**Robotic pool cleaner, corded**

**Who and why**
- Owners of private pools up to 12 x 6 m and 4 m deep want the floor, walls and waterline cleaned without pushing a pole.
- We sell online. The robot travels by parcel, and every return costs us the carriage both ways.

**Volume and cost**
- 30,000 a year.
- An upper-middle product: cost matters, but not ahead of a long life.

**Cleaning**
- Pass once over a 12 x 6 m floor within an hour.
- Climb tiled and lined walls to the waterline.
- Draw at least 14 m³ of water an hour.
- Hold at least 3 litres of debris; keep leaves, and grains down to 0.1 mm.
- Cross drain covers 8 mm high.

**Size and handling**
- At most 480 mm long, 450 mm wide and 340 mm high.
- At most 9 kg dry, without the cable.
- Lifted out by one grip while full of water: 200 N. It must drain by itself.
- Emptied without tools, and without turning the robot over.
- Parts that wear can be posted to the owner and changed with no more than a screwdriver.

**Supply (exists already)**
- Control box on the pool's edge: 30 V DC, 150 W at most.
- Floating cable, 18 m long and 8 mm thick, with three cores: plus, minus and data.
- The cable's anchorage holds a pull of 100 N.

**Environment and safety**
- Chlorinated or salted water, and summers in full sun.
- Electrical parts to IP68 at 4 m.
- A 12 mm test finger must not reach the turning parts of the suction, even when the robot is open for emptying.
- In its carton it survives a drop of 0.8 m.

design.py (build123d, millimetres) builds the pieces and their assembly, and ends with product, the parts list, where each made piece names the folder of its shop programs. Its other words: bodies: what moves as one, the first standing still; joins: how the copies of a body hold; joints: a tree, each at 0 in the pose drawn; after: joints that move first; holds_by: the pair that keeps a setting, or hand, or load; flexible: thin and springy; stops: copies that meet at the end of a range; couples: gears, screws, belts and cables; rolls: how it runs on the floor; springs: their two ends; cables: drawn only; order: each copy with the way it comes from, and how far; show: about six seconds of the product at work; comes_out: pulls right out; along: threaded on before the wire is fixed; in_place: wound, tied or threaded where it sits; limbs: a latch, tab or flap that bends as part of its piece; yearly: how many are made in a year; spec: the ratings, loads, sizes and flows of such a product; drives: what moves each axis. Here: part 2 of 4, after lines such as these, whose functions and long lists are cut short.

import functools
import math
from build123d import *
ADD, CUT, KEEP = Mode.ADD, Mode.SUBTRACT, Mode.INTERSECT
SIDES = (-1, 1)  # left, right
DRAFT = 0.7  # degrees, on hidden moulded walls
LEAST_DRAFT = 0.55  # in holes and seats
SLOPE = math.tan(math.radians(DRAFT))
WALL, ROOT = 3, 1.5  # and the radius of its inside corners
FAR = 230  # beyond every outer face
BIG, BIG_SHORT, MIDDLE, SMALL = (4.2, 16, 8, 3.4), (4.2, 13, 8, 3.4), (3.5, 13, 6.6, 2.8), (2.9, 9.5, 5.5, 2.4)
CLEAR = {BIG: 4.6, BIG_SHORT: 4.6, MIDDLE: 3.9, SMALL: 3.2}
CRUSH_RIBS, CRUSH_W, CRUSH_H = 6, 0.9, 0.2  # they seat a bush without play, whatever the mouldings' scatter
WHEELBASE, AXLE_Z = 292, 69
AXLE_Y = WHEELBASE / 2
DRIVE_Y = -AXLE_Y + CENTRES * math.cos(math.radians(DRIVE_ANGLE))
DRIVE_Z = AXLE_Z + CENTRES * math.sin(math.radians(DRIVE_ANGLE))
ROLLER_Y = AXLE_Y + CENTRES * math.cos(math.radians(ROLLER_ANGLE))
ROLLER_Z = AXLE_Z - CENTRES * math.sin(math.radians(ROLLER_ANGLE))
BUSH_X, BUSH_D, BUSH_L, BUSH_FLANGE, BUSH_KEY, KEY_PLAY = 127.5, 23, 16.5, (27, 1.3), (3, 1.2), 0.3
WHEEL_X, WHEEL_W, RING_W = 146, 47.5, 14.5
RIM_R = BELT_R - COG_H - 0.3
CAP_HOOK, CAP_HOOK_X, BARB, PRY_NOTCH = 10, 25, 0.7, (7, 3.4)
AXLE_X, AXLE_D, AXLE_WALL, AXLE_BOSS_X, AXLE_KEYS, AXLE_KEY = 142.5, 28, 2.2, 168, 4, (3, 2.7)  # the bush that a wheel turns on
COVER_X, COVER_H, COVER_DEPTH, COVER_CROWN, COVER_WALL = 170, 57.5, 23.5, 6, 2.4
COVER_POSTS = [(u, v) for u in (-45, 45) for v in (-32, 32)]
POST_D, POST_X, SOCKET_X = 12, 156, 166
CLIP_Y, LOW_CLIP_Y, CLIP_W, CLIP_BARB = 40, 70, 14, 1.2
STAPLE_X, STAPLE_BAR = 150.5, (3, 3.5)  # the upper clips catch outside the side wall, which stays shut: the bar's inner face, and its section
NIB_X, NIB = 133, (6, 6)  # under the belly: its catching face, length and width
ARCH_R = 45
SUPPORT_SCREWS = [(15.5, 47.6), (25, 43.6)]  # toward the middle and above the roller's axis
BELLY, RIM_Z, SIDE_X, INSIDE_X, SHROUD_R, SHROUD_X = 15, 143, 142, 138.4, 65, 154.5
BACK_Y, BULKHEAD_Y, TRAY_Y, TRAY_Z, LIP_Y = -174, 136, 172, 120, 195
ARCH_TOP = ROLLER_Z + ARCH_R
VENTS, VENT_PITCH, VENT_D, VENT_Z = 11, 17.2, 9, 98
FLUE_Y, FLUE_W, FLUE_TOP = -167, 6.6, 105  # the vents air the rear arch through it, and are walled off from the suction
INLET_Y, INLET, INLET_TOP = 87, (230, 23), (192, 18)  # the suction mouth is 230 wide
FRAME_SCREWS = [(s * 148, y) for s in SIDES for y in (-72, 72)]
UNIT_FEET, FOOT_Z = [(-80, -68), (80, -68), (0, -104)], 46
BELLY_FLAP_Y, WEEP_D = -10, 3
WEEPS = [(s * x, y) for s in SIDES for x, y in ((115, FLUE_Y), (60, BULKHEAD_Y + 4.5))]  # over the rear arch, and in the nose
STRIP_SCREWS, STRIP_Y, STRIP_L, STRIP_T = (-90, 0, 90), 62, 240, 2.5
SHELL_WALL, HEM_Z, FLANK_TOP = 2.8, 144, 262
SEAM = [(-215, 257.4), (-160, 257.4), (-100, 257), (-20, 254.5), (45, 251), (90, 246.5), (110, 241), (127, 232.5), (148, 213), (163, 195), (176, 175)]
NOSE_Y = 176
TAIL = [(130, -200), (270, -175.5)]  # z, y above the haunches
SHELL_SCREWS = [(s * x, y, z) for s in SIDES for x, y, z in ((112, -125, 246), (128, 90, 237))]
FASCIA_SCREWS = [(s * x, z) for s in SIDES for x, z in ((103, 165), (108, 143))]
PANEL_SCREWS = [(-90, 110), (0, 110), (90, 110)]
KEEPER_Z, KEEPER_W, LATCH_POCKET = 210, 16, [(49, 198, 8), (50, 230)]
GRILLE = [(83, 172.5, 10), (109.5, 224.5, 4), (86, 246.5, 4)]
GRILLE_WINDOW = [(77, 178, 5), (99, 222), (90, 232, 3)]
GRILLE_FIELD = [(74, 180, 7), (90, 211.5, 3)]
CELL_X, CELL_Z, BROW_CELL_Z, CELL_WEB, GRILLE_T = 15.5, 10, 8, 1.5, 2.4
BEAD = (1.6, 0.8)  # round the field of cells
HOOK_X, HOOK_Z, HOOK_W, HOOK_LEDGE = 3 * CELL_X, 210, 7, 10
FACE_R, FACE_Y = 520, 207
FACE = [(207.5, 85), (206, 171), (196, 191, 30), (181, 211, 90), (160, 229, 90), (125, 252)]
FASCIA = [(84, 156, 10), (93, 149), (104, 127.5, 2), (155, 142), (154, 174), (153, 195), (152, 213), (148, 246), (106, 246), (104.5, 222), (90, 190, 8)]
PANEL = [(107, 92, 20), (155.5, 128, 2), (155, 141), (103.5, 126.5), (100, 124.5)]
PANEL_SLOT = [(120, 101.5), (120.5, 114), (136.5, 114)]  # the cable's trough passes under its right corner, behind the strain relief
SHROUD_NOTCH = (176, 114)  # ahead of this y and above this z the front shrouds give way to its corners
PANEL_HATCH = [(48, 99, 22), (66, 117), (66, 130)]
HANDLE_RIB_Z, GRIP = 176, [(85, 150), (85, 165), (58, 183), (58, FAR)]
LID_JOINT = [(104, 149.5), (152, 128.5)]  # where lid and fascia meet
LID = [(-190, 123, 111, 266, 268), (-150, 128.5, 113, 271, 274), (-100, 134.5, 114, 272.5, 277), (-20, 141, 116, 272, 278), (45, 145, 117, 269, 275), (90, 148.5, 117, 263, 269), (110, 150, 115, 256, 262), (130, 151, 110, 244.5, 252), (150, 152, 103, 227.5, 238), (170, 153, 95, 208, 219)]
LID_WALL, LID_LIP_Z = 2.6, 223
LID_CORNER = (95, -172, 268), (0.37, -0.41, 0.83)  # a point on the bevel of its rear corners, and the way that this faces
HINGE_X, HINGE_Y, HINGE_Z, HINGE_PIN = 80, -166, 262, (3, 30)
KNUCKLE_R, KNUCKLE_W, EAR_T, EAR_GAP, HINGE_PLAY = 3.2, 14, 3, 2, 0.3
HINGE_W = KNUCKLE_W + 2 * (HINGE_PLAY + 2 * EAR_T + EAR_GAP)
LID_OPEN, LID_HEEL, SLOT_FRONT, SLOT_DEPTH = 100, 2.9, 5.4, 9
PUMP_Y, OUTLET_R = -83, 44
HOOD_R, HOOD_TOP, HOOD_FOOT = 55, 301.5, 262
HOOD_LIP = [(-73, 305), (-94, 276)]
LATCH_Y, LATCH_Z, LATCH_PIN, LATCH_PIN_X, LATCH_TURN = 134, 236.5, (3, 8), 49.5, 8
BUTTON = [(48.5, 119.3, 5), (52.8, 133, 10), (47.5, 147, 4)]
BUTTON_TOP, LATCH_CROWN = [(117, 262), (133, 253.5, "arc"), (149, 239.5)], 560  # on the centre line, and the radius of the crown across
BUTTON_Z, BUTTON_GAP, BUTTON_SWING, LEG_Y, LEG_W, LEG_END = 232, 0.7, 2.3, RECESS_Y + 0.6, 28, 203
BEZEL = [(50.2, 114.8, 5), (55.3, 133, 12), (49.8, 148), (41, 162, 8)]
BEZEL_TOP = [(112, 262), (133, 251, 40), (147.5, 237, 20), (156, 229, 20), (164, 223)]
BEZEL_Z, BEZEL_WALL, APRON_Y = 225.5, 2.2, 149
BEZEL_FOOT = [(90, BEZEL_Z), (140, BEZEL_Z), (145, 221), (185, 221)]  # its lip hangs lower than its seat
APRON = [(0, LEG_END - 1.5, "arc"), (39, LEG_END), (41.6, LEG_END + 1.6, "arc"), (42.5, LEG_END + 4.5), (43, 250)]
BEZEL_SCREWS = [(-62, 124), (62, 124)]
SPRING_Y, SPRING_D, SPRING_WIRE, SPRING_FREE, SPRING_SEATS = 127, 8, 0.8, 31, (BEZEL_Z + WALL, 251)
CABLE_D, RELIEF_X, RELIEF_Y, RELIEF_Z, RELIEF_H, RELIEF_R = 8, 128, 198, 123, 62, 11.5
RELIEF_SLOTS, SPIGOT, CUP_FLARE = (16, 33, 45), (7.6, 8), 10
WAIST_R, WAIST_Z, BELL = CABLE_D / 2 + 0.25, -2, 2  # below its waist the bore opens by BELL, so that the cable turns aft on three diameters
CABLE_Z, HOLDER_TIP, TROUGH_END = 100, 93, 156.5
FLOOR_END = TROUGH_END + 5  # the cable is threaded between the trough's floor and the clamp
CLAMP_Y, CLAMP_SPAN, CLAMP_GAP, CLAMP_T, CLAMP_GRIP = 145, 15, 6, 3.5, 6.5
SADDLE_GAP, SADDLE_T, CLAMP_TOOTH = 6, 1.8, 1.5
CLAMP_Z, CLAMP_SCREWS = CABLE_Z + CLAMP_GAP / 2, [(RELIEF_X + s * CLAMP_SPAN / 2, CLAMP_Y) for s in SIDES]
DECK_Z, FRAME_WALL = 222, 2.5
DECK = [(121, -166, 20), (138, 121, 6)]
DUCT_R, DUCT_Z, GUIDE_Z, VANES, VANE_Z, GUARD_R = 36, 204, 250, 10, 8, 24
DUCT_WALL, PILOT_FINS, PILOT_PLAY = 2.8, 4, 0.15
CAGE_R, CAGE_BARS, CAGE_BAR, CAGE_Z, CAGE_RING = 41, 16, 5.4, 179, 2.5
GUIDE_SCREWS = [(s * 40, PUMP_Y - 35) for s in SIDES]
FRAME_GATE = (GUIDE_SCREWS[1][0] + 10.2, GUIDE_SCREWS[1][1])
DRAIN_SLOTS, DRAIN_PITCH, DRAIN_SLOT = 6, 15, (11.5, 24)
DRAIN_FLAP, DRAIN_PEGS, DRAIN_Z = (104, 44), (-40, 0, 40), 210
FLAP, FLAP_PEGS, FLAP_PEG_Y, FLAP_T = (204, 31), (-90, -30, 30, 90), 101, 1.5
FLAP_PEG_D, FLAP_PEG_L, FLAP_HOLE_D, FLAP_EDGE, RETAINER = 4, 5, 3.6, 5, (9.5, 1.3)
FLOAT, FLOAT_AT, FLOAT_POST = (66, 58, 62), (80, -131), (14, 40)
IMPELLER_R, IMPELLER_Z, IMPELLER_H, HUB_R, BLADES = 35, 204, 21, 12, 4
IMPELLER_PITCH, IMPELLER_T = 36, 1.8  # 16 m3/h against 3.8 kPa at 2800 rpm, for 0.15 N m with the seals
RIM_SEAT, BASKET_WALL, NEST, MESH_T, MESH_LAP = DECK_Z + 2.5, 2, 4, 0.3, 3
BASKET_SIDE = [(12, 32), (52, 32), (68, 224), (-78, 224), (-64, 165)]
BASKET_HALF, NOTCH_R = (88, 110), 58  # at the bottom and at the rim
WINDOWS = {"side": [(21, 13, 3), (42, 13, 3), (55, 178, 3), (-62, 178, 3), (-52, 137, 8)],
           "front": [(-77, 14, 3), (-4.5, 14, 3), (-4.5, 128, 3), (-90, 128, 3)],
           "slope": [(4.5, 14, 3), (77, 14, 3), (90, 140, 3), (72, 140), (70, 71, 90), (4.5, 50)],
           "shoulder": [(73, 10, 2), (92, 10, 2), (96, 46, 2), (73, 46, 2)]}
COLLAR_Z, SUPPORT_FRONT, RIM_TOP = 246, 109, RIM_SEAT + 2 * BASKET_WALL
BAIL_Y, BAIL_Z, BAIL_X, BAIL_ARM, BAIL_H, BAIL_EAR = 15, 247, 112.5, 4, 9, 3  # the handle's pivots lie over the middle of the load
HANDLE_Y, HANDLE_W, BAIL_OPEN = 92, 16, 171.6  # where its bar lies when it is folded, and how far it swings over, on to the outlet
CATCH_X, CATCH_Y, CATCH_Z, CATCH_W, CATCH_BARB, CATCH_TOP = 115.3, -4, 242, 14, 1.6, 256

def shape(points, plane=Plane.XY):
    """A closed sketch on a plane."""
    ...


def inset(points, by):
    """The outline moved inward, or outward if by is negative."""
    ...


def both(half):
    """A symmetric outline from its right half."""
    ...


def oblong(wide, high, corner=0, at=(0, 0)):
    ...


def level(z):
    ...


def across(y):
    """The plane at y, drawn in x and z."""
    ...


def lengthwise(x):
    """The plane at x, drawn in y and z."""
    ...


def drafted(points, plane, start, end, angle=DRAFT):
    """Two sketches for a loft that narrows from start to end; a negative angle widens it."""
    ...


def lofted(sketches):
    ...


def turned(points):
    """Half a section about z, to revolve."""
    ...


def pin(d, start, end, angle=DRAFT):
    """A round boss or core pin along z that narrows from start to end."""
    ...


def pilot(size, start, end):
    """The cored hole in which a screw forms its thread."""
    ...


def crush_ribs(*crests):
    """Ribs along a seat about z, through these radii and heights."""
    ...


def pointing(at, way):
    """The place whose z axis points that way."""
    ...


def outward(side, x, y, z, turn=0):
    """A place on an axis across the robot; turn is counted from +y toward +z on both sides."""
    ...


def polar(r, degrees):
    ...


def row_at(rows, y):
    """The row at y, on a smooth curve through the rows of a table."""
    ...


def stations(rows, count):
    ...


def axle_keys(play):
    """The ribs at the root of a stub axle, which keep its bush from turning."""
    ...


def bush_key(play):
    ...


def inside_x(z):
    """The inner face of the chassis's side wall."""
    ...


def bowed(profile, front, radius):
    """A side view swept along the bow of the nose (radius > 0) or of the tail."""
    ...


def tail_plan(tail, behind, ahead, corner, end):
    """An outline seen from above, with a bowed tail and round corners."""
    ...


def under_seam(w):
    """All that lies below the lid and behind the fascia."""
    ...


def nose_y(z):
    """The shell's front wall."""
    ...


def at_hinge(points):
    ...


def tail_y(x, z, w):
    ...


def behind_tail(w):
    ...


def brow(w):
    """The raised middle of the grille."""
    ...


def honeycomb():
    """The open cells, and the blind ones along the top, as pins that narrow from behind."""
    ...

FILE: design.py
def grille_hooks():
    """Two hooks grip ledges under the shell's window, and two its sides. Each comes with the slit through which the mould forms its barb"""
    (x0, z0, _), (x1, z1) = GRILLE_WINDOW[:2]
    side_x = x0 + (x1 - x0) * (HOOK_Z - z0) / (z1 - z0)
    for s in SIDES:
        for x, z, edge, ledge in ((HOOK_X, z0, (-1, 0, 0), HOOK_LEDGE), (side_x, HOOK_Z, (x0 - x1, 0, s * (z0 - z1)), 0)):
            place, catch = Plane((s * x, 0, z), x_dir=(0, 1, 0), z_dir=edge).location, SHELL_WALL + ledge + 0.3
            y = tail_y(x, z, catch) + 1.5
            hook = shape([(y - 24, BARB), (y, BARB), (y + 3, -0.6), (y + 3, -1.3), (y - 24, -1.7)], level(-HOOK_W / 2))
            slit = lofted(drafted(oblong(1, HOOK_W + 1, at=(0.4, 0)), lengthwise, y, y - 30, -LEAST_DRAFT))
            yield Solid.extrude(hook, (0, 0, HOOK_W)).moved(place), slit.moved(place) - behind_tail(catch)


def make_grille():
    holes, blind = honeycomb()
    with BuildPart() as dimples:
        add(blind)
        add(behind_tail(0.7 - GRILLE_T), mode=CUT)
    with BuildPart() as bead:
        loft(drafted(inset(both(GRILLE_FIELD), -BEAD[0]), across, -190, -212), ruled=True)
        loft(drafted(inset(both(GRILLE_FIELD), 0.2), across, -190, -212, -DRAFT), ruled=True, mode=CUT)
        add(brow(0).moved(Pos(0, -BEAD[1], 0)), mode=KEEP)
        add(brow(WALL / 2), mode=CUT)
    hooks, slits = zip(*grille_hooks())
    with BuildPart() as fittings:
        add(hooks)
        with BuildPart(mode=KEEP):
            add([behind_tail(-GRILLE_T / 2), brow(WALL / 2)])
        top = GRILLE_WINDOW[-1][1]
        for s in SIDES:  # lugs under the window's upper edge
            loft(drafted(oblong(HOOK_W, 1.4, at=(s * HOOK_X, top - 0.8)), across, tail_y(HOOK_X, top, -GRILLE_T / 2), tail_y(HOOK_X, top, SHELL_WALL)), ruled=True)
    with BuildPart() as grille:
        add(behind_tail(-GRILLE_T - 0.2))
        add(brow(0))
        loft(drafted(both(GRILLE), across, -172, -212, 1), ruled=True, mode=KEEP)
        add(behind_tail(-0.2), mode=CUT)
        add(brow(WALL), mode=CUT)
        add(bead.part)
        add(holes, mode=CUT)
        add(dimples.part, mode=CUT)
        add(fittings.part)
        add(slits, mode=CUT)
    return grille.part


@functools.cache
def behind_face(w):
    return bowed(inset([*FACE, (100, 252 + w), (100, 85)], w), FACE_Y, FACE_R)


def front_prism(outline, w):
    """A front view, drawn out along y with its draft."""
    return lofted([shape(inset(outline, w + (y - NOSE_Y) * 0.02), across(y)) for y in (115, 212)])


def scallop(w):
    """The groove in which the strain relief stands."""
    return pin(2 * (RELIEF_R + 2 + w), 80, 200, 0).moved(Pos(RELIEF_X, RELIEF_Y, 0))


def lid_side(shift, lip):
    """Seen from above: the lid's side of its joint with the fascia, with a lip that runs on between the fascia's arms."""
    (x0, y0), (x1, y1) = LID_JOINT
    far = 175
    return both([(far, -FAR), (far, y1 + (far - x1) * (y1 - y0) / (x1 - x0) + shift), (x0 - 1 + shift, y0 + 0.4 + shift), (x0 - 3 + shift, y0 + lip)])


@functools.cache
def grip(w):
    """The room for the fingers behind the handle's upper edge; it runs out without a notch."""
    with BuildPart() as body:
        add(behind_face(11 - w))
        extrude(shape(inset(both(GRIP), -w), level(HANDLE_RIB_Z + 2)), 22, mode=KEEP)
    return body.part


def face_bosses(screws, size):
    """Bosses from the shell's front wall forward, and their pilot holes."""
    places = [pointing((x, nose_y(z) + 0.05, z), (0, 1, 0)) for x, z in screws]
    return [pin(8.2, 0, 32, -DRAFT).moved(p) for p in places], [pilot(size, -1, 32).moved(p) for p in places]


@functools.cache
def front_skin(outline, w):
    with BuildPart() as body:
        add(behind_face(w))
        add(front_prism(outline, w), mode=KEEP)
        add(scallop(w * 0.85), mode=CUT)
    return body.part


def front_cover(outline, screws):
    """A cover on the nose: a skin with a rim that reaches back to the shell."""
    bosses, pilots = face_bosses(screws, BIG)
    with BuildPart() as posts:
        add(bosses)
        add(behind_face(1.5), mode=KEEP)
    with BuildPart() as holes:
        add(pilots)
        add(behind_face(SHELL_WALL - 0.3), mode=KEEP)
    with BuildPart() as cover:
        add(front_skin(outline, 0))
        add(front_skin(outline, SHELL_WALL), mode=CUT)
        add(under_seam(-0.3), mode=CUT)
        add(posts.part)
        add(holes.part, mode=CUT)
    return cover.part


def fascia_outline():
    return tuple(both(FASCIA))


def panel_outline():
    foot, *rest = both(PANEL)
    return (foot, *PANEL_SLOT, *rest)


def make_fascia():
    with BuildPart() as rib:  # stiffens the handle
        loft(drafted(oblong(2 * FAR, 2, at=(0, HANDLE_RIB_Z)), across, FACE_Y + 1, NOSE_Y + 1, LEAST_DRAFT), ruled=True)
        add(front_skin(fascia_outline(), SHELL_WALL - 0.5), mode=KEEP)
    with BuildPart() as fascia:
        add([front_cover(fascia_outline(), FASCIA_SCREWS), rib.part])
        extrude(shape(lid_side(0.5, 1.5), level(205)), 60, mode=CUT)
        add(grip(0), mode=CUT)
    return fascia.part


def make_front_panel():
    with BuildPart() as seam:
        extrude(shape(both(PANEL_HATCH), across(FAR)), 40)
        extrude(shape(inset(both(PANEL_HATCH), 1), across(FAR)), 40, mode=CUT)
        add(behind_face(0.5), mode=CUT)
    with BuildPart() as panel:
        add(front_cover(panel_outline(), PANEL_SCREWS))
        add(seam.part, mode=CUT)
    return panel.part


@functools.cache
def crown(w):
    """The lid's vault: a skirt, a facet, a ridge, and the arch between the ridges."""
    sections = []
    for y in stations(LID, 19):
        half, x, z, top = row_at(LID, y)
        seam = min(row_at(SEAM, y)[0] + 4, z - 4)
        down = w * math.hypot(1, (row_at(LID, y + 1)[3] - row_at(LID, y - 1)[3]) / 2)
        side = [(half - w + 6, seam - 45), (half - w - 0.6, seam - down * 0.7), ((half + x) / 2 - w * 0.4 + 1.5, (seam + z) / 2 + 1.2 - down * 1.05, "arc"), (x + 2, z - down), (x - 1, z - down), (x - 4, z - 2 - down)]
        sections.append(shape(both([*side, (0, top - down, "arc")]), across(y)))
    with BuildPart() as body:
        loft(sections)
    return body.part


@functools.cache
def trough(w):
    """The shallow channel in which the jet leaves to the rear."""
    with BuildPart() as body:
        sections = [shape([(48 + w, 290), (-48 - w, 290), (-46 - w, z + 3 - w, 6 + w), (-20, z - w, 30), (20, z - w, 30), (46 + w, z + 3 - w, 6 + w)], across(y)) for y, z in ((PUMP_Y, 261), (-165, 273))]
        loft(sections, ruled=True)
    return body.part


@functools.cache
def hood(w):
    centre = HOOD_TOP - HOOD_R
    foot = math.degrees(math.asin((HOOD_FOOT - centre) / (HOOD_R - w)))
    return Solid.make_sphere(HOOD_R - w, Plane((0, PUMP_Y, centre), x_dir=(0, -1, 0), z_dir=(0, 0, 1)), foot)


@functools.cache
def lid_skin(w):
    top = TAIL[1]
    with BuildPart() as body:
        add(crown(w))
        tail = top[1] - 2 + w
        plans = {z: tail_plan(tail + k, 136 - w - k, FAR, 34 - w, tail + 70) for z, k in ((160, -12), (285, 4))}
        loft([shape([*plan[:4], *both([(FAR, NOSE_Y)]), *plan[4:]], level(z)) for z, plan in plans.items()], ruled=True, mode=KEEP)
        add(trough(w), mode=CUT)
        (x, y, z), (a, b, c) = LID_CORNER
        for s in SIDES:
            add(pin(120, -w, 30, 0).moved(pointing((s * x, y, z), (s * a, b, c))), mode=CUT)
    return body.part


def hood_lip():
    """What is cut away behind the hood's lip."""
    (y0, z0), (y1, z1) = HOOD_LIP
    return Solid.extrude(shape([(y0, z0), (y1, z1), (y1 - 13, z1 - 18), (-150, z1 - 18), (-150, z0)], lengthwise(-60)), (120, 0, 0))


def collar_plan(by):
    """The filter support's collar, which the lid's rib meets."""
    x, back = BASKET_HALF[1] + 8 + by, BASKET_SIDE[3][0] - 8 - by
    r = NOTCH_R - 8 - by
    foot = math.sqrt(r * r - (back - PUMP_Y) ** 2)
    front = SUPPORT_FRONT + by
    return [(foot + 2, back), (x, back, 8 + by), (x, 72 + by / 2), (x - 9, 82 + by / 2), (x - 9, front, 5 + by), (9 - x, front, 5 + by), (9 - x, 82 + by / 2), (-x, 72 + by / 2), (-x, back, 8 + by), (-foot - 2, back), (-r, PUMP_Y), (0, PUMP_Y + r, "arc"), (r, PUMP_Y)]


def hinge_bore(s):
    """A hinge pin is driven in through the lid's corner"""
    return pin(HINGE_PIN[0] + 0.3, -HINGE_W / 2, FAR, 0).moved(outward(s, HINGE_X, HINGE_Y, HINGE_Z))


def make_lid():
    w, foot, r = LID_WALL, COLLAR_Z + 0.4, KNUCKLE_R + HINGE_PLAY
    ears = [s * HINGE_X + side * ((HINGE_W - EAR_T) / 2 - k * (EAR_T + EAR_GAP)) for s in SIDES for side in SIDES for k in range(2)]
    reach = BASKET_SIDE[3][0] - 7 - HINGE_Y
    with BuildPart() as spout:
        add(hood(0))
        add(hood_lip(), mode=CUT)
        add(lid_skin(w / 2), mode=CUT)
    with BuildPart() as ribs:  # what hangs under the vault
        loft([shape(collar_plan(by), level(z)) for z, by in ((foot, -0.4), (285, 0))], ruled=True)
        loft([shape(collar_plan(by), level(z)) for z, by in ((foot, -1.9), (285, -2.3))], ruled=True, mode=CUT)
        with Locations((0, PUMP_Y, 0)):
            add(pin(2 * OUTLET_R + 4.4, GUIDE_Z + 3.2, 285, -DRAFT))
        for x in ears:  # two ears each side of a knuckle, each with a rib on to the collar's
            extrude(shape(at_hinge([(-10, -LID_HEEL), (-r, -LID_HEEL), (-2, -r), (r, -r), (r + 0.2, 12), (-10, 12)]), lengthwise(x)), EAR_T / 2, both=True)
            loft(drafted(oblong(1.5, reach - 1, at=(x, HINGE_Y + (reach + 1) / 2 + 1)), level, HINGE_Z - r + 0.1, 285, -LEAST_DRAFT), ruled=True)
        with Locations(BEZEL_SCREWS):
            add(pin(7.2, BEZEL_Z + WALL, 260, -DRAFT))
        add(lid_skin(w / 2), mode=KEEP)
    with BuildPart() as lid:
        add(lid_skin(0))
        add(lid_skin(w), mode=CUT)
        add(under_seam(-0.1), mode=CUT)
        extrude(shape(lid_side(-0.5, 25), level(LID_LIP_Z)), 70, mode=KEEP)
        extrude(shape(both([(FAR, HINGE_Y + 5), (FAR, -190)]), level(HINGE_Z - LID_HEEL)), -10, mode=CUT)
        add([ribs.part, spout.part])
        with BuildPart(mode=CUT):
            add(hood(w))
            add(pin(2 * OUTLET_R + 0.6, GUIDE_Z, 305).moved(Pos(0, PUMP_Y, 0)), mode=KEEP)
            add(pin(2 * OUTLET_R + 0.6, GUIDE_Z, 268).moved(Pos(0, PUMP_Y, 0)))
        extrude(shape(both([*inset(both(BEZEL), -0.3)[:3], (BEZEL[3][0] + 1, BEZEL[3][1] + 3)]), level(215)), 55, mode=CUT)
        add([hinge_bore(s) for s in SIDES], mode=CUT)
        with Locations(BEZEL_SCREWS):
            add(pilot(MIDDLE, BEZEL_Z, BEZEL_Z + 22), mode=CUT)
        with Locations((0, 73, 270), (0, 83, 270)):  # air vents
            Cylinder(1.5, 20, mode=CUT)
    return lid.part


def topped(plan, top, bottom, w):
    """A body with drafted sides under a side view, crowned across."""
    side = [(p[0] - w * 0.55, p[1] - w * 0.9, *p[2:]) for p in top]
    axis = Axis((0, 0, top[1][1] - LATCH_CROWN), (0, 1, 0))
    with BuildPart() as body:
        loft(drafted(inset(both(plan), w), level, bottom, 265), ruled=True)
        revolve(shape([*side, (side[-1][0], 195), (side[0][0], 195)], lengthwise(0)).rotate(axis, -10), axis, 20, mode=KEEP)
    return body.part


def button_hole():
    """Longer at the rear, where the button swings back until it meets the rim."""
    (x, y, r), *rest = inset(both(BUTTON), -BUTTON_GAP)[:3]
    return lofted(drafted(both([(x - 0.3, BUTTON[0][1] - BUTTON_SWING, r - 0.7), *rest]), level, SPRING_SEATS[0], 280, -LEAST_DRAFT))


def under_bezel():
    return Solid.extrude(shape([*BEZEL_FOOT, (BEZEL_FOOT[-1][0], 150), (BEZEL_FOOT[0][0], 150)], lengthwise(-FAR)), (2 * FAR, 0, 0))


def spring_rib(long, start, end, thick=1.4):
    """Two of these, crossed, seat or centre an end of the spring."""
    return lofted(drafted(oblong(long, thick), level, start, end))


def latch_pin_hole(side):
    """The pin is pressed in from outside, flush, before the bezel goes into the lid"""
    r, mouth = LATCH_PIN[0] / 2 - 0.025, LATCH_PIN_X + LATCH_PIN[1]
    return Solid.revolve(turned([(0, LATCH_PIN_X), (r, LATCH_PIN_X), (r, mouth - 1), (r + 0.4, mouth - 0.3), (r + 0.4, FAR), (0, FAR)]), 360, Axis.Z).moved(outward(side, 0, LATCH_Y, LATCH_Z))


def make_latch_bezel():
    w, seat, low, front = BEZEL_WALL, SPRING_SEATS[0], BEZEL_FOOT[-1][1] - 1, BUTTON[2][1] + BUTTON_GAP
    with BuildPart() as fittings:  # the apron before the hook, the floor under the spring, and the button's rests
        loft(drafted(oblong(FAR, w + 0.6, at=(0, APRON_Y + w / 2)), level, 250, APRON[0][1]), ruled=True)
        extrude(shape(both(APRON), across(APRON_Y)), 5, both=True, mode=KEEP)
        rear, web = BEZEL[0][1], APRON_Y + 0.5
        extrude(shape([(rear, BEZEL_Z), (LATCH_Y, BEZEL_Z), (LATCH_Y + 0.1, seat), (web, seat), (web + 0.4, 265), (rear, 265)], lengthwise(0)), FAR, both=True)
        add(button_hole(), mode=CUT)
        for s in SIDES:
            loft(drafted(oblong(1.6, 4.4, at=(s * 28, front - 1)), level, seat, BUTTON_Z), ruled=True)
        add(topped(BEZEL, BEZEL_TOP, APRON[0][1] - 1, w / 2), mode=KEEP)
    with BuildPart() as bezel:
        add(topped(BEZEL, BEZEL_TOP, low, 0))
        for s in SIDES:  # the pins' seats, under the lid
            loft(drafted(oblong(6, 6.4, at=(s * (LATCH_PIN_X + LATCH_PIN[1] - 3), LATCH_Y)), level, low, LATCH_Z + 3), ruled=True)
        add([topped(BEZEL, BEZEL_TOP, low, w), button_hole(), under_bezel()], mode=CUT)
        add(fittings.part)
        with Locations((0, SPRING_Y, 0)), PolarLocations(0, 2, 45, 180):
            add(spring_rib(SPRING_D - 2 * SPRING_WIRE - 1.2, seat, seat + 4))
        for x, y in BEZEL_SCREWS:
            extrude(shape(oblong(17, 10, 3, (x - math.copysign(3.5, x), y)), level(BEZEL_Z)), WALL)
        with Locations([(x, y, BEZEL_Z) for x, y in BEZEL_SCREWS]):
            Cylinder(CLEAR[MIDDLE] / 2, 10, mode=CUT)
        add([latch_pin_hole(s) for s in SIDES], mode=CUT)
    return bezel.part


def keeper_window():
    return shape(oblong(KEEPER_W + 2, 9, at=(0, KEEPER_Z + 3.4)), across(LEG_Y - 1))


def make_latch_button():
    w, seat = BEZEL_WALL, SPRING_SEATS[1]
    with BuildPart() as fittings:  # the hook's leg and the spring's seat
        loft(drafted(oblong(LEG_W, 3.2, at=(0, LEG_Y + 1.1)), level, 256, LEG_END, 0.6), ruled=True)
        with Locations((0, SPRING_Y, 0)), PolarLocations(0, 2, 45, 180):
            add([spring_rib(SPRING_D + 1, 262, seat, 1.8), spring_rib(SPRING_D - 2 * SPRING_WIRE - 1.2, seat, seat - 4)])
        add(topped(BUTTON, BUTTON_TOP, LEG_END, w / 2), mode=KEEP)
    with BuildPart() as button:
        add(topped(BUTTON, BUTTON_TOP, BUTTON_Z, 0))
        fillet(button.faces().sort_by(Axis.Z)[-1].edges(), 2)
        add(topped(BUTTON, BUTTON_TOP, BUTTON_Z, w), mode=CUT)
        add(fittings.part)
        extrude(keeper_window(), -5, mode=CUT)
        with Locations(outward(1, 0, LATCH_Y, LATCH_Z)):
            Cylinder(LATCH_PIN[0] / 2 + 0.15, 120, mode=CUT)
    return button.part


def relief_bore(top):
    """It holds the cable at its waist, and gives it room to bend above."""
    r = WAIST_R
    return Solid.revolve(turned([(0, WAIST_Z), (r, WAIST_Z), (r + 2.4, 3), (r + 3.1, RELIEF_H), (r + 3.1, top), (0, top)]), 360, Axis.Z)


def relief_bell(bottom):
    """The bell mouth in its spigot, round which the cable bends into the trough."""
    r, foot = WAIST_R, -SPIGOT[1]
    return Solid.revolve(turned([(0, bottom), (r + BELL, bottom), (r + BELL, foot), (r + 0.4 * BELL, (foot + WAIST_Z) / 2, "arc"), (r, WAIST_Z), (0, WAIST_Z)]), 360, Axis.Z)


def make_strain_relief():
    (spigot, long), web = SPIGOT, CABLE_D / 2 - 0.5
    with BuildPart() as relief:
        barbs = [(spigot + out, z + up) for z in (-long, -long / 2) for out, up in ((-0.2, 0), (0.5, 2.5), (0.5, 3.2), (-0.2, 3.4))]
        revolve(turned([(0, -long), *barbs, (spigot, 0), (RELIEF_R, 0), (RELIEF_R - 1.2, RELIEF_H, 1.5), (0, RELIEF_H)]), Axis.Z)
        add([relief_bore(RELIEF_H + 1), relief_bell(-long - 1)], mode=CUT)
        for z in RELIEF_SLOTS:
            for s in SIDES:
                extrude(shape([(s * web, z - 1.5), (s * 15, z - 2.8), (s * 15, z + 2.8), (s * web, z + 1.5)], lengthwise(0)), 15, both=True, mode=CUT)
    return relief.part


def holder_body(w):
    """The cup under the strain relief and the trough that takes the cable aft."""
    r, half, tip = RELIEF_R - 1.4 - w, CABLE_D / 2 + 2.8 - w, HOLDER_TIP + w
    with BuildPart() as body:
        revolve(turned([(0, tip), (3.5 - w / 2, tip), (r - 0.2, tip + 11 - w * 0.3, 12 - w), (r, RELIEF_Z - CUP_FLARE), (RELIEF_R - w * 1.5, RELIEF_Z), (0, RELIEF_Z)]), Axis.Z)
        extrude(shape([(half + 0.1, RELIEF_Z), (-half - 0.1, RELIEF_Z), (0.25 - half, tip + 0.5, half - 0.6), (half - 0.25, tip + 0.5, half - 0.6)], across(-1.5)), RELIEF_Y - CLAMP_Y - 6 + w)
    return body.part


def over_trough():
    """The trough's walls are lowered to the front panel's rim, which holds them down."""
    return Solid.extrude(shape([(-RELIEF_R + 1, RELIEF_Z), (-RELIEF_R, PANEL_SLOT[1][1]), (-FAR, PANEL_SLOT[1][1]), (-FAR, RELIEF_Z)], lengthwise(-40)), (80, 0, 0))


def under_clamp():
    """The trough's floor ends before the clamp."""
    y = FLOOR_END - RELIEF_Y
    return Solid.extrude(shape([(y, CLAMP_Z), (y + 0.8, HOLDER_TIP - 5), (-FAR, HOLDER_TIP - 5), (-FAR, CLAMP_Z)], lengthwise(-40)), (80, 0, 0))


def make_cable_holder():
    back, front = CLAMP_Y - 6 - RELIEF_Y, TROUGH_END - 0.3 - RELIEF_Y
    with BuildPart() as holder:
        add(holder_body(0))
        add([holder_body(2.5), over_trough(), under_clamp()], mode=CUT)
        loft(drafted(oblong(CLAMP_SPAN + 5.8, front - back, 2, (0, (back + front) / 2)), level, CLAMP_Z, CLAMP_Z + CLAMP_T), ruled=True)
        loft(drafted(oblong(CABLE_D - 0.6, 2.4, at=(0, CLAMP_Y - RELIEF_Y)), level, CLAMP_Z, CLAMP_Z - CLAMP_TOOTH, 20), ruled=True)
        with Locations([(x - RELIEF_X, y - RELIEF_Y, CLAMP_Z) for x, y in CLAMP_SCREWS]):
            Cylinder(CLEAR[SMALL] / 2, 2 * CLAMP_T, mode=CUT)
    return holder.part

# Chassis and top frame

def tub_side(w):
    """The chassis from the side, outside or w inside: two roller arches with the belly between them."""
    r = ARCH_R + w
    arch = lambda s, a: (s * (ROLLER_Y - polar(r, a)[0]), ROLLER_Z + polar(r, a)[1])
    back, low = BACK_Y + 1 + w, ROLLER_Y - r - 0.5
    start = math.degrees(math.acos((ROLLER_Y + back) / r))
    rear = [(BACK_Y + w, RIM_Z), arch(-1, start), (*arch(-1, 45), "arc"), arch(-1, 2), (-low, BELLY + w, 9 - w)]
    end = math.degrees(math.acos((ROLLER_Y - TRAY_Y + w + 0.4) / r)) if w else 90
    front = [(low, BELLY + w, 9 - w), arch(1, 2), (*arch(1, 45), "arc"), arch(1, end)]
    if w:
        return [*rear, *front, (TRAY_Y - w + 0.4, RIM_Z)]
    lip = [(LIP_Y, ARCH_TOP + 0.4), (LIP_Y, ARCH_TOP + WALL), (TRAY_Y + 0.2, ARCH_TOP + WALL + 0.3), (TRAY_Y - 0.3, TRAY_Z), (BULKHEAD_Y + 0.4, TRAY_Z), (BULKHEAD_Y, RIM_Z)]
    return [*rear, *front, *lip]


def cheek(end, out=SIDE_X):
    """Section of the side wall beside a roller, where it is drafted for the half of the mould that faces it."""
    low = lambda z: INSIDE_X - (z - ARCH_TOP) * SLOPE
    inner = [(inside_x(RIM_Z), RIM_Z), (INSIDE_X, ARCH_TOP)] if end > 0 else [(low(RIM_Z), RIM_Z)]
    foot = AXLE_Z - RIM_R  # no lower than the wheels' bare rims, to clear a drain cover
    return [(out, foot), (out, RIM_Z), *inner, (low(foot), foot)]


def inlet_duct(w):
    """From the suction mouth up to the deck: the passage, or w round it."""
    plans = [shape(oblong(wide + 2 * w, deep + 2 * w, 5 + w, (0, INLET_Y)), level(z)) for (wide, deep), z in ((INLET, BELLY), (INLET_TOP, DECK_Z - FRAME_WALL))]
    return lofted(plans)


def tub_room(w):
    with BuildPart() as room:
        extrude(shape(tub_side(w), lengthwise(0)), FAR, both=True)
        extrude(shape(both([(inside_x(z) + (WALL - w) * 0.8, z) for z in (0, RIM_Z)]), across(FAR)), 2 * FAR, mode=KEEP)
        if w == WALL:
            fillet([edge for edge in room.edges() if edge.bounding_box().size.X < WALL and edge.center().Z < RIM_Z - 1], ROOT)
    return room.part


def pinion_places():
    """y and z of the pinions on one side: the drive, the rear roller and the front roller."""
    return [(DRIVE_Y, DRIVE_Z), (-ROLLER_Y, ROLLER_Z), (ROLLER_Y, ROLLER_Z)]


def cable_notch(y, half, deep):
    """A notch that reaches so deep below the cable's middle."""
    foot = CABLE_Z - deep
    return shape([(RELIEF_X + half + 0.5, RIM_Z + 1), (RELIEF_X - half - 0.5, RIM_Z + 1), (RELIEF_X - half, foot, half - 0.4), (RELIEF_X + half, foot, half - 0.4)], across(y))


def flue(w):
    """The passage behind the rear vents, or w round it."""
    return lofted(drafted(oblong(VENTS * VENT_PITCH - 4 + 2 * w, FLUE_W + 2 * w, 1 + w, (0, FLUE_Y)), level, FLUE_TOP + w, ARCH_TOP - 5, -DRAFT))


def stub_axle():
    """A hollow post that carries the axle bush, with the keys, the wheel's thrust ring and the screw's boss."""
    start, end, r = SIDE_X - 1, AXLE_BOSS_X - 0.4, AXLE_D / 2
    seat = lambda x: r - AXLE_WALL - CRUSH_H - (x - AXLE_X) * SLOPE
    with BuildPart() as axle:
        revolve(turned([(seat(start) - 2.6, start), (seat(start), start), (seat(end), end - 0.6), (seat(end) - 0.6, end), (seat(end) - 2, end)]), Axis.Z)
        add(crush_ribs((seat(start) + CRUSH_H, start), (seat(end - 2) + CRUSH_H, end - 2), (seat(end) - 0.05, end - 0.8)))
        revolve(turned([(r + 0.3, start), (r + 2.9, start), (r + 2.8, WHEEL_X - 0.4), (r + 0.4, WHEEL_X - 0.4)]), Axis.Z)
        with Locations((0, 0, AXLE_X)):
            add(axle_keys(0))
        add(pin(9, start, AXLE_BOSS_X))
    return axle.part


def chassis_side(s):
    """What stands on one side wall: shrouds, stub axles, seats for the pinions' bushes and the cover's posts, screw bosses."""
    on_wall = lambda y, z: outward(s, 0, y, z)
    start = SIDE_X - 1
    with BuildPart() as side:
        with Locations(on_wall(-AXLE_Y, AXLE_Z), on_wall(AXLE_Y, AXLE_Z)):
            add(Solid.revolve(turned([(SHROUD_R - 2.8, SIDE_X, ROOT), (SHROUD_R - 2.85 - ROOT, SIDE_X), (SHROUD_R - 2.85 - ROOT, start), (SHROUD_R - 1, start), (SHROUD_R - 1, SIDE_X),
                                      (SHROUD_R, SIDE_X), (SHROUD_R - 0.2, SHROUD_X, 0.8), (SHROUD_R - 2.5, SHROUD_X)]), 360, Axis.Z))
            add(stub_axle())
        for end in SIDES:  # the shrouds are open at the bottom: full rings would strike a drain cover
            loft(drafted(oblong(56, 36, at=(end * AXLE_Y, 0)), lengthwise, s * (start - 1), s * (SHROUD_X + 1), -DRAFT), ruled=True, mode=CUT)
        with Locations([on_wall(y, z) for y, z in pinion_places()]):
            add(pin(BUSH_D + 6, start, BUSH_X + BUSH_L))
        with Locations([on_wall(u, AXLE_Z + v) for u, v in COVER_POSTS]):
            add(pin(POST_D + 5.4, start, SOCKET_X))
            add(pin(POST_D + 0.3, SOCKET_X, POST_X), mode=CUT)
            add(pin(POST_D - 1, POST_X, SIDE_X), mode=CUT)
        for x, y in FRAME_SCREWS:
            if x * s > 0:
                loft([shape([(s * start, y - 4.6), (x, y - 4.5), (x + s * 4.5, y, "arc"), (x, y + 4.5), (s * start, y + 4.6)], level(z)) for z in (RIM_Z - 15, RIM_Z)], ruled=True)
                for end in SIDES:  # gussets
                    gusset = [(y + end * u, RIM_Z - v) for u, v in ((3, 0), (11, 0), (19, 13), (16.4, 13), (9.7, 2.2), (3, 2.2))]
                    loft(drafted(gusset, lengthwise, s * start, x), ruled=True)
        for end in SIDES:  # staples for the cover's upper clips
            loft(drafted(oblong(CLIP_W + 6, 2 * STAPLE_BAR[1], at=(end * CLIP_Y, AXLE_Z + COVER_H)), lengthwise, s * start, s * (STAPLE_X + STAPLE_BAR[0])), ruled=True)
            loft(drafted(oblong(CLIP_W + 0.6, 10, at=(end * CLIP_Y, AXLE_Z + COVER_H - 5)), lengthwise, s * SIDE_X, s * (STAPLE_X + STAPLE_BAR[0] + 1), -DRAFT), ruled=True, mode=CUT)
        loft(drafted(oblong(8, 12, at=(0, RIM_Z - 6)), lengthwise, s * start, s * (SIDE_X + WALL)), ruled=True)
        loft(drafted(oblong(WALL - 0.4, 7.6, at=(s * (SIDE_X + WALL / 2), 0)), level, RIM_Z - 1, RIM_Z + 4, 3), ruled=True)  # leads the top frame onto the rim
    return side.part


def belly():
    """The underside at the pegs of its drain flap, which trails aft: x across, y forward, z out of it."""
    return Plane((0, BELLY_FLAP_Y, BELLY), x_dir=(-1, 0, 0), z_dir=(0, 0, -1))


def drain_slots(v):
    """The outlines of the slots under a drain flap whose pegs stand at v."""
    return [oblong(*DRAIN_SLOT, 3, ((k - (DRAIN_SLOTS - 1) / 2) * DRAIN_PITCH, v - 9 - DRAIN_SLOT[1] / 2)) for k in range(DRAIN_SLOTS)]


def make_chassis():
    floor = BELLY + WALL
    with BuildPart() as chassis:
        extrude(shape(tub_side(0), lengthwise(0)), SIDE_X, both=True)
        for s in SIDES:
            for end in SIDES:
                with BuildPart():
                    extrude(shape([(s * x, z) for x, z in cheek(end)], across(end * AXLE_Y)), SHROUD_R + 1, both=True)
                    with Locations(outward(s, 0, end * AXLE_Y, AXLE_Z)):
                        add(pin(2 * SHROUD_R, 0, SIDE_X, 0), mode=KEEP)
        add(tub_room(WALL), mode=CUT)
        add([chassis_side(s) for s in SIDES])
        with BuildPart():  # what stands on the floor and the arches
            extrude(shape([(BULKHEAD_Y - 2, RIM_Z), (BULKHEAD_Y, RIM_Z), (BULKHEAD_Y + 0.8, 55), (BULKHEAD_Y - 2.8, 55)], lengthwise(0)), SIDE_X - 1, both=True)
            with Locations(UNIT_FEET):
                add(pin(18.4, BELLY, FOOT_Z))
            with Locations([(x, STRIP_Y) for x in STRIP_SCREWS]):
                add(pin(8, BELLY, floor + 10))
            with Locations(CLAMP_SCREWS):
                add(pin(7.6, CLAMP_Z, 66, -DRAFT))
            saddles = oblong(CLAMP_SPAN, SADDLE_GAP + 2 * SADDLE_T, 1, (RELIEF_X, CLAMP_Y))
            loft(drafted(saddles, level, CLAMP_Z, 66, -DRAFT), ruled=True)
            loft(drafted(oblong(CABLE_D + 0.6, SADDLE_GAP, at=(RELIEF_X, CLAMP_Y)), level, CLAMP_Z, 66), ruled=True, mode=CUT)
            add(flue(2.4))
            for end in SIDES:
                for u, seat in SUPPORT_SCREWS:
                    with Locations((0, end * (ROLLER_Y - u))):
                        add(pin(10, ROLLER_Z + seat, 55, -DRAFT))
            extrude(shape(tub_side(WALL / 2), lengthwise(0)), SIDE_X, both=True, mode=KEEP)
        add(inlet_duct(2.4))
        foot = lambda by, z: shape(oblong(INLET[0] + 2 * by, INLET[1] + 2 * by, 5 + by, (0, INLET_Y)), level(z))
        loft([foot(2.2 + ROOT, floor), foot(2.2 + 0.3 * ROOT, floor + 0.3 * ROOT), foot(1.9, floor + 1.4 * ROOT)], ruled=True)  # eases the duct into the floor
        with Locations([belly().location * Pos(x, 0) for x in DRAIN_PEGS]):
            add(pin(FLAP_PEG_D, -1, FLAP_PEG_L, 0))
        tip = AXLE_Z - COVER_H  # a nib fills the whole depth of its eye
        nib = [(NIB_X, BELLY), (NIB_X, tip), (NIB_X + 1, tip), (NIB_X + NIB[0], BELLY)]
        extrude([shape([(s * x, z) for x, z in nib], across(end * LOW_CLIP_Y)) for s in SIDES for end in SIDES], NIB[1] / 2, both=True)
        add([inlet_duct(0), *chassis_holes("under"), *chassis_holes("over"), *chassis_holes("back"), *chassis_holes(-1), *chassis_holes(1)], mode=CUT)
        r = CABLE_D / 2
        extrude([cable_notch(BULKHEAD_Y + 2, r + 0.3, r + 0.3), cable_notch(TRAY_Y + 2, r + 3, CABLE_Z - HOLDER_TIP - 0.3)], 9, mode=CUT)
        head = BIG[2] / 2 + 1  # the heads of the front panel's screws come down in these notches
        extrude([shape([(x + head + 0.3, TRAY_Z), (x - head - 0.3, TRAY_Z), (x - head, z - head, 4), (x + head, z - head, 4)], across(TRAY_Y + 2)) for x, z in PANEL_SCREWS], 9, mode=CUT)
        extrude(cable_notch(CLAMP_Y, r + 0.1, CLAMP_GAP / 2), SADDLE_GAP, both=True, mode=CUT)
    return chassis.part


def chassis_holes(side):
    """The holes that are cored from "under", "over", "back", the left (-1) or the right (1)."""
    at = lambda solid, x, y: solid.moved(Pos(x, y, 0))
    if side == "under":
        wells = [at(solid, x, y) for x, y in UNIT_FEET for solid in (pin(13, BELLY - 1, FOOT_Z - WALL), pin(CLEAR[BIG], FOOT_Z - WALL, FOOT_Z, 0))]
        wells += [at(pin(3.8, 60, CLAMP_Z - CLAMP_GRIP), x, y) for x, y in CLAMP_SCREWS]
        slots = [Solid.extrude(shape(slot, level(BELLY - 1)), (0, 0, WALL + 1)) for slot in drain_slots(BELLY_FLAP_Y)]
        arch = lambda y: ROLLER_Z + math.sqrt(ARCH_R ** 2 - (abs(y) - ROLLER_Y) ** 2)
        weeps = [at(pin(WEEP_D + 1, arch(y) - 3, arch(y) + 8, 4), x, y) for x, y in WEEPS]
        return wells + slots + weeps + [flue(0)] + [at(pilot(MIDDLE, BELLY - 1, BELLY + 11.5), x, STRIP_Y) for x in STRIP_SCREWS]
    if side == "over":
        supports = [at(pin(CLEAR[BIG], ROLLER_Z + seat, ROLLER_Z + seat - 11, 0), 0, end * (ROLLER_Y - u)) for end in SIDES for u, seat in SUPPORT_SCREWS]
        pockets = [lofted(drafted(oblong(2.4, 4.6, at=(math.copysign(SIDE_X + 0.8, x), y)), level, RIM_Z, RIM_Z - 12)) for x, y in FRAME_SCREWS]
        eye = lambda s, end: oblong(STAPLE_X - SIDE_X + 0.1, CLIP_W + 1.4, at=(s * (STAPLE_X + SIDE_X - 0.1) / 2, end * CLIP_Y))
        pockets += [lofted(drafted(eye(s, end), level, AXLE_Z + COVER_H - 0.5, RIM_Z, -DRAFT)) for s in SIDES for end in SIDES]
        return supports + pockets + [at(pilot(BIG, RIM_Z, RIM_Z - 14), x, y) for x, y in FRAME_SCREWS] + [at(pilot(SMALL, CLAMP_Z, CLAMP_Z - CLAMP_GRIP), x, y) for x, y in CLAMP_SCREWS]
    if side == "back":
        return [pin(VENT_D, -1, WALL + 1.5, 0).moved(pointing(((k - VENTS // 2) * VENT_PITCH, BACK_Y, VENT_Z), (0, 1, 0))) for k in range(VENTS)]
    seat = pin(BUSH_D + 0.02, BUSH_X + BUSH_L, INSIDE_X - 1.5, LEAST_DRAFT).fuse(lofted(drafted(bush_key(KEY_PLAY), level, BUSH_X + BUSH_L, INSIDE_X - 1.5)))
    seats = [seat.moved(outward(side, 0, y, z)) for y, z in pinion_places()]
    pilots = [pilot(BIG, AXLE_BOSS_X, SIDE_X + 0.5).moved(outward(side, 0, end * AXLE_Y, AXLE_Z)) for end in SIDES]
    y, z = SHROUD_NOTCH
    notch = lofted(drafted([(y, z), (FAR, z), (FAR, RIM_Z), (y, RIM_Z)], lengthwise, side * (INSIDE_X - 1), side * (SHROUD_X + 1), -DRAFT))
    return seats + pilots + [notch]


def frame_body(w):
    rim, top = both([(SIDE_X, BACK_Y, 4), (SIDE_X, BULKHEAD_Y, 4)]), both(DECK)
    sections = [shape(inset(plan, w), level(z)) for plan, z in ((rim, RIM_Z), (top, DECK_Z))]
    with BuildPart() as body:
        loft(sections, ruled=True)
        if w:
            extrude(shape(oblong(400, 400), level(DECK_Z - w)), WALL, mode=CUT)
        if w == FRAME_WALL:
            fillet(body.faces().sort_by(Axis.Z)[-1].edges(), w / 2)
    return body.part


def frame_back():
    """The outer face of the frame's rear wall at the drain flap's pegs: x across, y up it, z out of it."""
    lean = (DECK[0][1] - BACK_Y) / (DECK_Z - RIM_Z)
    return Plane((0, BACK_Y + lean * (DRAIN_Z - RIM_Z), DRAIN_Z), x_dir=(1, 0, 0), z_dir=(0, -1, lean))


def drain_pegs():
    return [pointing(frame_back().from_local_coords((x, 0, 0)), (0, -1, 0)) for x in DRAIN_PEGS]


def rim_plan(by):
    """The fine basket's outline at its rim, or by outside it."""
    x, back, front, r = BASKET_HALF[1] + by, BASKET_SIDE[3][0] - by, BASKET_SIDE[2][0] + by, NOTCH_R - by
    return [(math.sqrt(r * r - (back - PUMP_Y) ** 2), back), *both([(x, back, 1 + by), (x, front, 1 + by)]), (-math.sqrt(r * r - (back - PUMP_Y) ** 2), back), (0, PUMP_Y + r, "arc")]


def towers():
    """x, y, top and screw of the hollow posts on the deck."""
    return [(*p, BIG) for p in SHELL_SCREWS] + [(x, y, GUIDE_Z, MIDDLE) for x, y in GUIDE_SCREWS]


def tower_core(top, size):
    floor = top - 13
    return pin(8, DECK_Z - WALL, floor).fuse(pilot(size, floor, top))


def drains():
    return [shape(slot, across(BACK_Y - 1)) for slot in drain_slots(DRAIN_Z)]


def make_top_frame():
    w, under = FRAME_WALL, DECK_Z - FRAME_WALL
    with BuildPart() as frame:
        add(frame_body(0))
        for x, y in FRAME_SCREWS:
            extrude(shape(oblong(14, 12, 3, (x - math.copysign(1.5, x), y)), level(RIM_Z)), WALL)
        add(frame_body(w), mode=CUT)
        half = CABLE_D / 2 + 0.3  # this tongue shuts the bulkhead's notch over the cable
        loft(drafted(oblong(2 * half + 0.6, 2.4, at=(RELIEF_X, BULKHEAD_Y - 1.2)), level, RIM_Z, CABLE_Z + half - 0.3, 0.75), ruled=True)
        with Locations((0, PUMP_Y, 0)):  # the impeller's duct, with a bell mouth
            add(Solid.revolve(turned([(0, DUCT_Z), (DUCT_R + DUCT_WALL, DUCT_Z), (DUCT_R + DUCT_WALL + 0.2, under + 1), (0, under + 1)]), 360, Axis.Z))
            add(Solid.revolve(turned([(0, DUCT_Z), (DUCT_R + 1.8, DUCT_Z), (DUCT_R + 0.2, DUCT_Z + 2), (DUCT_R, DECK_Z), (0, DECK_Z)]), 360, Axis.Z), mode=CUT)
        with Locations((0, PUMP_Y)), PolarLocations(CAGE_R, CAGE_BARS, 180 / CAGE_BARS):  # these bars keep fingers out while the filter is away
            add(pin(CAGE_BAR, under + 1, CAGE_Z))
        for x, y, top, size in towers():
            with Locations((x, y)):
                add(pin(12, under, top, 1.5))
                add(tower_core(top, size), mode=CUT)
        loft(drafted(oblong(8, 3.6, at=(FRAME_GATE[0] - 2, FRAME_GATE[1])), level, under, GUIDE_Z, LEAST_DRAFT), ruled=True)  # takes the gate, clear of the guide
        with Locations([(s * FLOAT_AT[0], FLOAT_AT[1]) for s in SIDES]):
            add(pin(FLOAT_POST[0], under + 1, under - FLOAT_POST[1]))
            add(pin(FLOAT_POST[0] - 4.4, under - FLOAT_POST[1], under), mode=CUT)
        with Locations([(x, FLAP_PEG_Y) for x in FLAP_PEGS]):
            add(pin(FLAP_PEG_D, under, DECK_Z + FLAP_PEG_L, 0))
        with Locations(drain_pegs()):
            add(pin(FLAP_PEG_D, -1, FLAP_PEG_L, 0))
        extrude([shape(rim_plan(0.8), level(under)), shape(oblong(*INLET_TOP, 5, (0, INLET_Y)), level(under))], w, mode=CUT)
        extrude(drains(), -12, mode=CUT)
        with Locations([(x, y, RIM_Z) for x, y in FRAME_SCREWS]):
            Cylinder(CLEAR[BIG] / 2, 2 * WALL, mode=CUT)
    return frame.part


def flap_outline(size):
    return oblong(*size, 3, (0, FLAP_EDGE - size[1] / 2))


def make_flap(size, pegs):
    with BuildPart() as flap:
        with BuildSketch():
            add(shape(flap_outline(size)))
            with Locations([(x, 0) for x in pegs]):
                Circle(FLAP_HOLE_D / 2, mode=CUT)
        extrude(amount=FLAP_T)
    return flap.part


def make_inlet_flap():
    """Pegged along its front edge, so that it lifts toward the baskets."""
    return make_flap(FLAP, FLAP_PEGS)


def make_drain_flap():
    """Suction holds it shut. The one under the belly opens when the robot leaves the water, the one behind when it hangs by its nose."""
    return make_flap(DRAIN_FLAP, DRAIN_PEGS)


def make_suction_strip():
    """Hangs behind the mouth, and keeps the suction on the floor."""
    with BuildPart() as strip:
        loft(drafted(oblong(STRIP_L, 16, 1), level, 0, -STRIP_T, 1), ruled=True)
        loft(drafted(oblong(STRIP_L - 2, 2.4, at=(0, 6.4)), level, -STRIP_T, 4 - BELLY, 3), ruled=True)
        with Locations([(x, 0) for x in STRIP_SCREWS]):
            Cylinder(CLEAR[MIDDLE] / 2, 2 * STRIP_T, mode=CUT)
    return strip.part


def make_float():
    with BuildPart() as block:
        loft(drafted(oblong(*FLOAT[:2], 8), level, 0, -FLOAT[2], 1.5), ruled=True)
        fillet(block.faces().sort_by(Axis.Z)[0].edges(), 4)
        add(pin(FLOAT_POST[0] - 0.6, 0, -FLOAT_POST[1] - 2), mode=CUT)
    return block.part


# Filter: the coarse basket has the handle, and snaps into the support over the fine one. Each has 550 cm2 of mesh.
# Up to the collar's top the fine one holds 4 l, and the coarse one 3.6 l.

def basket_body(d, top):
    """What lies d inside the fine basket's outside, up to top."""
    (low, high), (z0, z1) = BASKET_HALF, (BASKET_SIDE[0][1], BASKET_SIDE[2][1])
    beyond = lambda a, b: (a[0] + (b[0] - a[0]) * (260 - a[1]) / (b[1] - a[1]), 260)
    side = [*BASKET_SIDE[:2], beyond(*BASKET_SIDE[1:3]), beyond(*BASKET_SIDE[:2:-1]), BASKET_SIDE[4]]
    with BuildPart() as body:
        extrude(shape(inset(side, d), lengthwise(0)), FAR, both=True)
        extrude(shape(both([(low + (high - low) * (z - z0) / (z1 - z0) - d * 1.007, z) for z in (0, top)]), across(FAR)), 2 * FAR, mode=KEEP)
        add(pin(2 * (NOTCH_R + d + (z1 - z0) * SLOPE), z0, 260).moved(Pos(0, PUMP_Y, 0)), mode=CUT)
    return body.part


def basket_walls(d):
    """The right-hand windows: name, the plane d inside that wall (z points out), the way that its slide draws."""
    (low, high), (a, b, c, e, knee) = BASKET_HALF, BASKET_SIDE
    lean = (high - low) / (c[1] - a[1])
    out = lambda p, q: Vector(0, q[1] - p[1], p[0] - q[0])
    walls = {"side": (Plane((low, 0, a[1]), x_dir=(0, 1, 0), z_dir=(1, 0, -lean)), (1, 0, 0)),
             "front": (Plane((0, *b), x_dir=(-1, 0, 0), z_dir=out(b, c)), (0, 1, 0)),
             "slope": (Plane((0, *a), x_dir=(1, 0, 0), z_dir=out(knee, a)), (0, -1, 0)),
             "shoulder": (Plane((0, *knee), x_dir=(1, 0, 0), z_dir=out(e, knee)), (0, -1, 0))}
    return {name: (plane.offset(-d), way) for name, (plane, way) in walls.items()}


def make_mesh(wall):
    with BuildPart() as mesh:
        extrude(shape(inset(WINDOWS[wall], -MESH_LAP)), MESH_T)
    return mesh.part


def mesh_places(wall, d):
    """Right and left: each panel lies flush with the inside of its wall."""
    plane = basket_walls(d + BASKET_WALL)[wall][0]
    flip = lambda v: Vector(-v.X, v.Y, v.Z)
    return [plane.location, Plane(flip(plane.offset(MESH_T).origin), x_dir=flip(plane.x_dir), z_dir=-flip(plane.z_dir)).location]


def basket_windows(d, reach=4):
    """Each window as a plug that runs out along its slide's way."""
    plugs = [(Solid.extrude(shape(WINDOWS[wall], plane), Vector(way) * reach), way) for wall, (plane, way) in basket_walls(d + BASKET_WALL).items()]
    return plugs + [(plug.mirror(Plane.YZ), (-way[0], *way[1:])) for plug, way in plugs]


def make_basket(d):
    seat = RIM_SEAT + BASKET_WALL * d / NEST
    with BuildPart() as basket:
        add(basket_body(d, seat + 1))
        extrude(shape(rim_plan(4), level(seat)), BASKET_WALL)
        add(basket_body(d + BASKET_WALL, 240), mode=CUT)
        add([plug for plug, _ in basket_windows(d)], mode=CUT)
        add([make_mesh(wall).moved(place) for wall in WINDOWS for place in mesh_places(wall, d)], mode=CUT)
    return basket.part


def make_fine_basket():
    return make_basket(0)


def bail_hole(side, d):
    return pin(d, BAIL_X - LATCH_PIN[1] - 1, FAR, 0).moved(outward(side, 0, BAIL_Y, BAIL_Z))


def make_coarse_basket():
    x, z, ear = CATCH_X, CATCH_Z, BAIL_X - BAIL_ARM - 0.4 - BAIL_EAR / 2
    catch = [(x - 1.8, RIM_TOP - BASKET_WALL), (x, RIM_TOP - BASKET_WALL), (x, z - 5.5), (x + CATCH_BARB, z - 1.2), (x + CATCH_BARB, z), (x - 0.1, z), (x - 0.3, CATCH_TOP), (x - 1.5, CATCH_TOP)]
    with BuildPart() as ears:
        extrude(shape([(BAIL_Y - 9, RIM_TOP), (BAIL_Y + 9, RIM_TOP), (BAIL_Y + 5, BAIL_Z + 5.5, 4), (BAIL_Y - 5, BAIL_Z + 5.5, 4)], lengthwise(0)), FAR, both=True)
        add([lofted(drafted(oblong(BAIL_EAR + 0.3, 30, at=(s * ear, BAIL_Y)), level, RIM_TOP, BAIL_Z + 6, LEAST_DRAFT)) for s in SIDES], mode=KEEP)
        add([bail_hole(s, LATCH_PIN[0] + 0.3) for s in SIDES], mode=CUT)
    with BuildPart() as basket:
        add([make_basket(NEST), ears.part])
        for s in SIDES:  # pressed inward above the collar, these catches let the support go
            extrude(shape([(s * u, v) for u, v in catch], across(CATCH_Y)), CATCH_W / 2, both=True)
    return basket.part


def make_filter_handle():
    """A bail that folds forward over the flap, where two feet hold it up."""
    low, inner, front, back = BAIL_Z - BAIL_H / 2, BAIL_X - BAIL_ARM, HANDLE_Y + HANDLE_W / 2, HANDLE_Y - HANDLE_W / 2
    with BuildPart() as handle:
        loft(drafted(both([(BAIL_X, BAIL_Y - BAIL_H / 2), (BAIL_X, 69, 6), (BAIL_X - 9, 79, 6), (BAIL_X - 9, front, 6)]), level, low, low + BAIL_H), ruled=True)
        fillet(handle.faces().sort_by(Axis.Z)[-1].edges(), 1)
        loft(drafted(both([(inner, 0), (inner, 67.5, 4), (inner - 15, back, 8)]), level, low, low + BAIL_H, -DRAFT), ruled=True, mode=CUT)
        channel = both([(inner - 14, back + 2.5, 4), (BAIL_X - 11.5, back - 4.5, 1), (BAIL_X - 11.5, front - 2.5, 3)])
        loft(drafted(channel, level, low, low + BAIL_H - 2.5), ruled=True, mode=CUT)
        for s in SIDES:
            loft(drafted(oblong(BAIL_ARM - 1, 8, at=(s * (BAIL_X - BAIL_ARM / 2), 58)), level, low, RIM_TOP), ruled=True)
        add([bail_hole(s, LATCH_PIN[0] - 0.05) for s in SIDES], mode=CUT)
    return handle.part


def flap_room():
    return oblong(FLAP[0] + 9.2, FLAP[1] + 1.4, 3, (0, FLAP_PEG_Y + FLAP_EDGE - FLAP[1] / 2))


def catch_window(side):
    return Solid.extrude(shape(oblong(CATCH_W + 1, 4.4, at=(CATCH_Y, CATCH_Z - 2.05)), lengthwise(side * CATCH_X)), (side * FAR, 0, 0))


def make_filter_support():
    with BuildPart() as support:
        loft([shape(collar_plan(by), level(z)) for z, by in ((DECK_Z, 0.3), (COLLAR_Z, 0))], ruled=True)
        loft([shape(collar_plan(by), level(z)) for z, by in ((RIM_SEAT, -2.4), (COLLAR_Z, -2.1))], ruled=True, mode=CUT)
        extrude([shape(rim_plan(0.6), level(DECK_Z)), shape(flap_room(), level(DECK_Z))], RIM_SEAT - DECK_Z, mode=CUT)
        add([catch_window(s) for s in SIDES], mode=CUT)
    return support.part


# Pump

def make_cage_ring():
    """Pressed on to the ends of the bars round the intake, so that a finger can't spread them. The motor cover's fins pass its notches."""
    r, high = CAGE_R, CAGE_RING
    with BuildPart() as ring:
        revolve(turned([(r - 3.6, 0), (r + 4.7, 0), (r + 4.8, high), (r - 3.5, high)]), Axis.Z)
        with PolarLocations(r, CAGE_BARS, 180 / CAGE_BARS):
            add(pin(CAGE_BAR - 0.05, DECK_Z - FRAME_WALL + 1 - CAGE_Z, -1), mode=CUT)
        with PolarLocations(0, PILOT_FINS, 45):
            add(lofted(drafted(oblong(12, 6, at=(r - 3.6, 0)), level, high + 1, -1)), mode=CUT)
    return ring.part


def make_outlet_guide():
    tall, r = GUIDE_Z - DECK_Z, DUCT_R
    with BuildPart() as guide:
        revolve(turned([(r, VANE_Z), (r + 0.15, 0), (r + 2.6, 0), (r + 3, tall), (OUTLET_R + 2, tall), (OUTLET_R + 2, tall + 2.5), (r + 1.5, tall + 2.5), (r + 0.35, tall + 1)]), Axis.Z)
        revolve(turned([(4.2, VANE_Z), (6.6, VANE_Z), (6.4, tall - 2, 2), (0, tall - 2), (0, tall - 4.2), (3.9, tall - 4.2)]), Axis.Z)
        revolve(turned([(GUARD_R - 1, VANE_Z), (GUARD_R + 1, VANE_Z), (GUARD_R + 0.9, VANE_Z + 6), (GUARD_R - 0.9, VANE_Z + 6)]), Axis.Z)  # keeps fingers from the impeller
        with PolarLocations(0, VANES):
            add(lofted(drafted(oblong(r - 4, 1.8, at=(r / 2 + 3.2, 0)), level, VANE_Z, tall - 4)))
        for x, y in GUIDE_SCREWS:
            with BuildSketch(level(tall)):
                with Locations(Rot(0, 0, math.degrees(math.atan2(y - PUMP_Y, x))) * Pos(math.hypot(x, y - PUMP_Y) - 4, 0)):
                    SlotCenterToCenter(8, 10)
            extrude(amount=2.5)
        with Locations([(x, y - PUMP_Y, tall) for x, y in GUIDE_SCREWS]):
            Cylinder(CLEAR[MIDDLE] / 2, 6, mode=CUT)
    return guide.part


def blade_rows():
    """Radius, half the chord seen from above and the rise; the four blades cover 0.6 of the disc.
    They wind to the left, and so lift the water when they turn anticlockwise, which tightens their screw."""
    return [(r, c, IMPELLER_PITCH * math.atan(c / r) / math.pi) for r, c in ((HUB_R - 4.5, 4.5), (16, 8.5), (25, 11.5), (IMPELLER_R + 1, 14))]
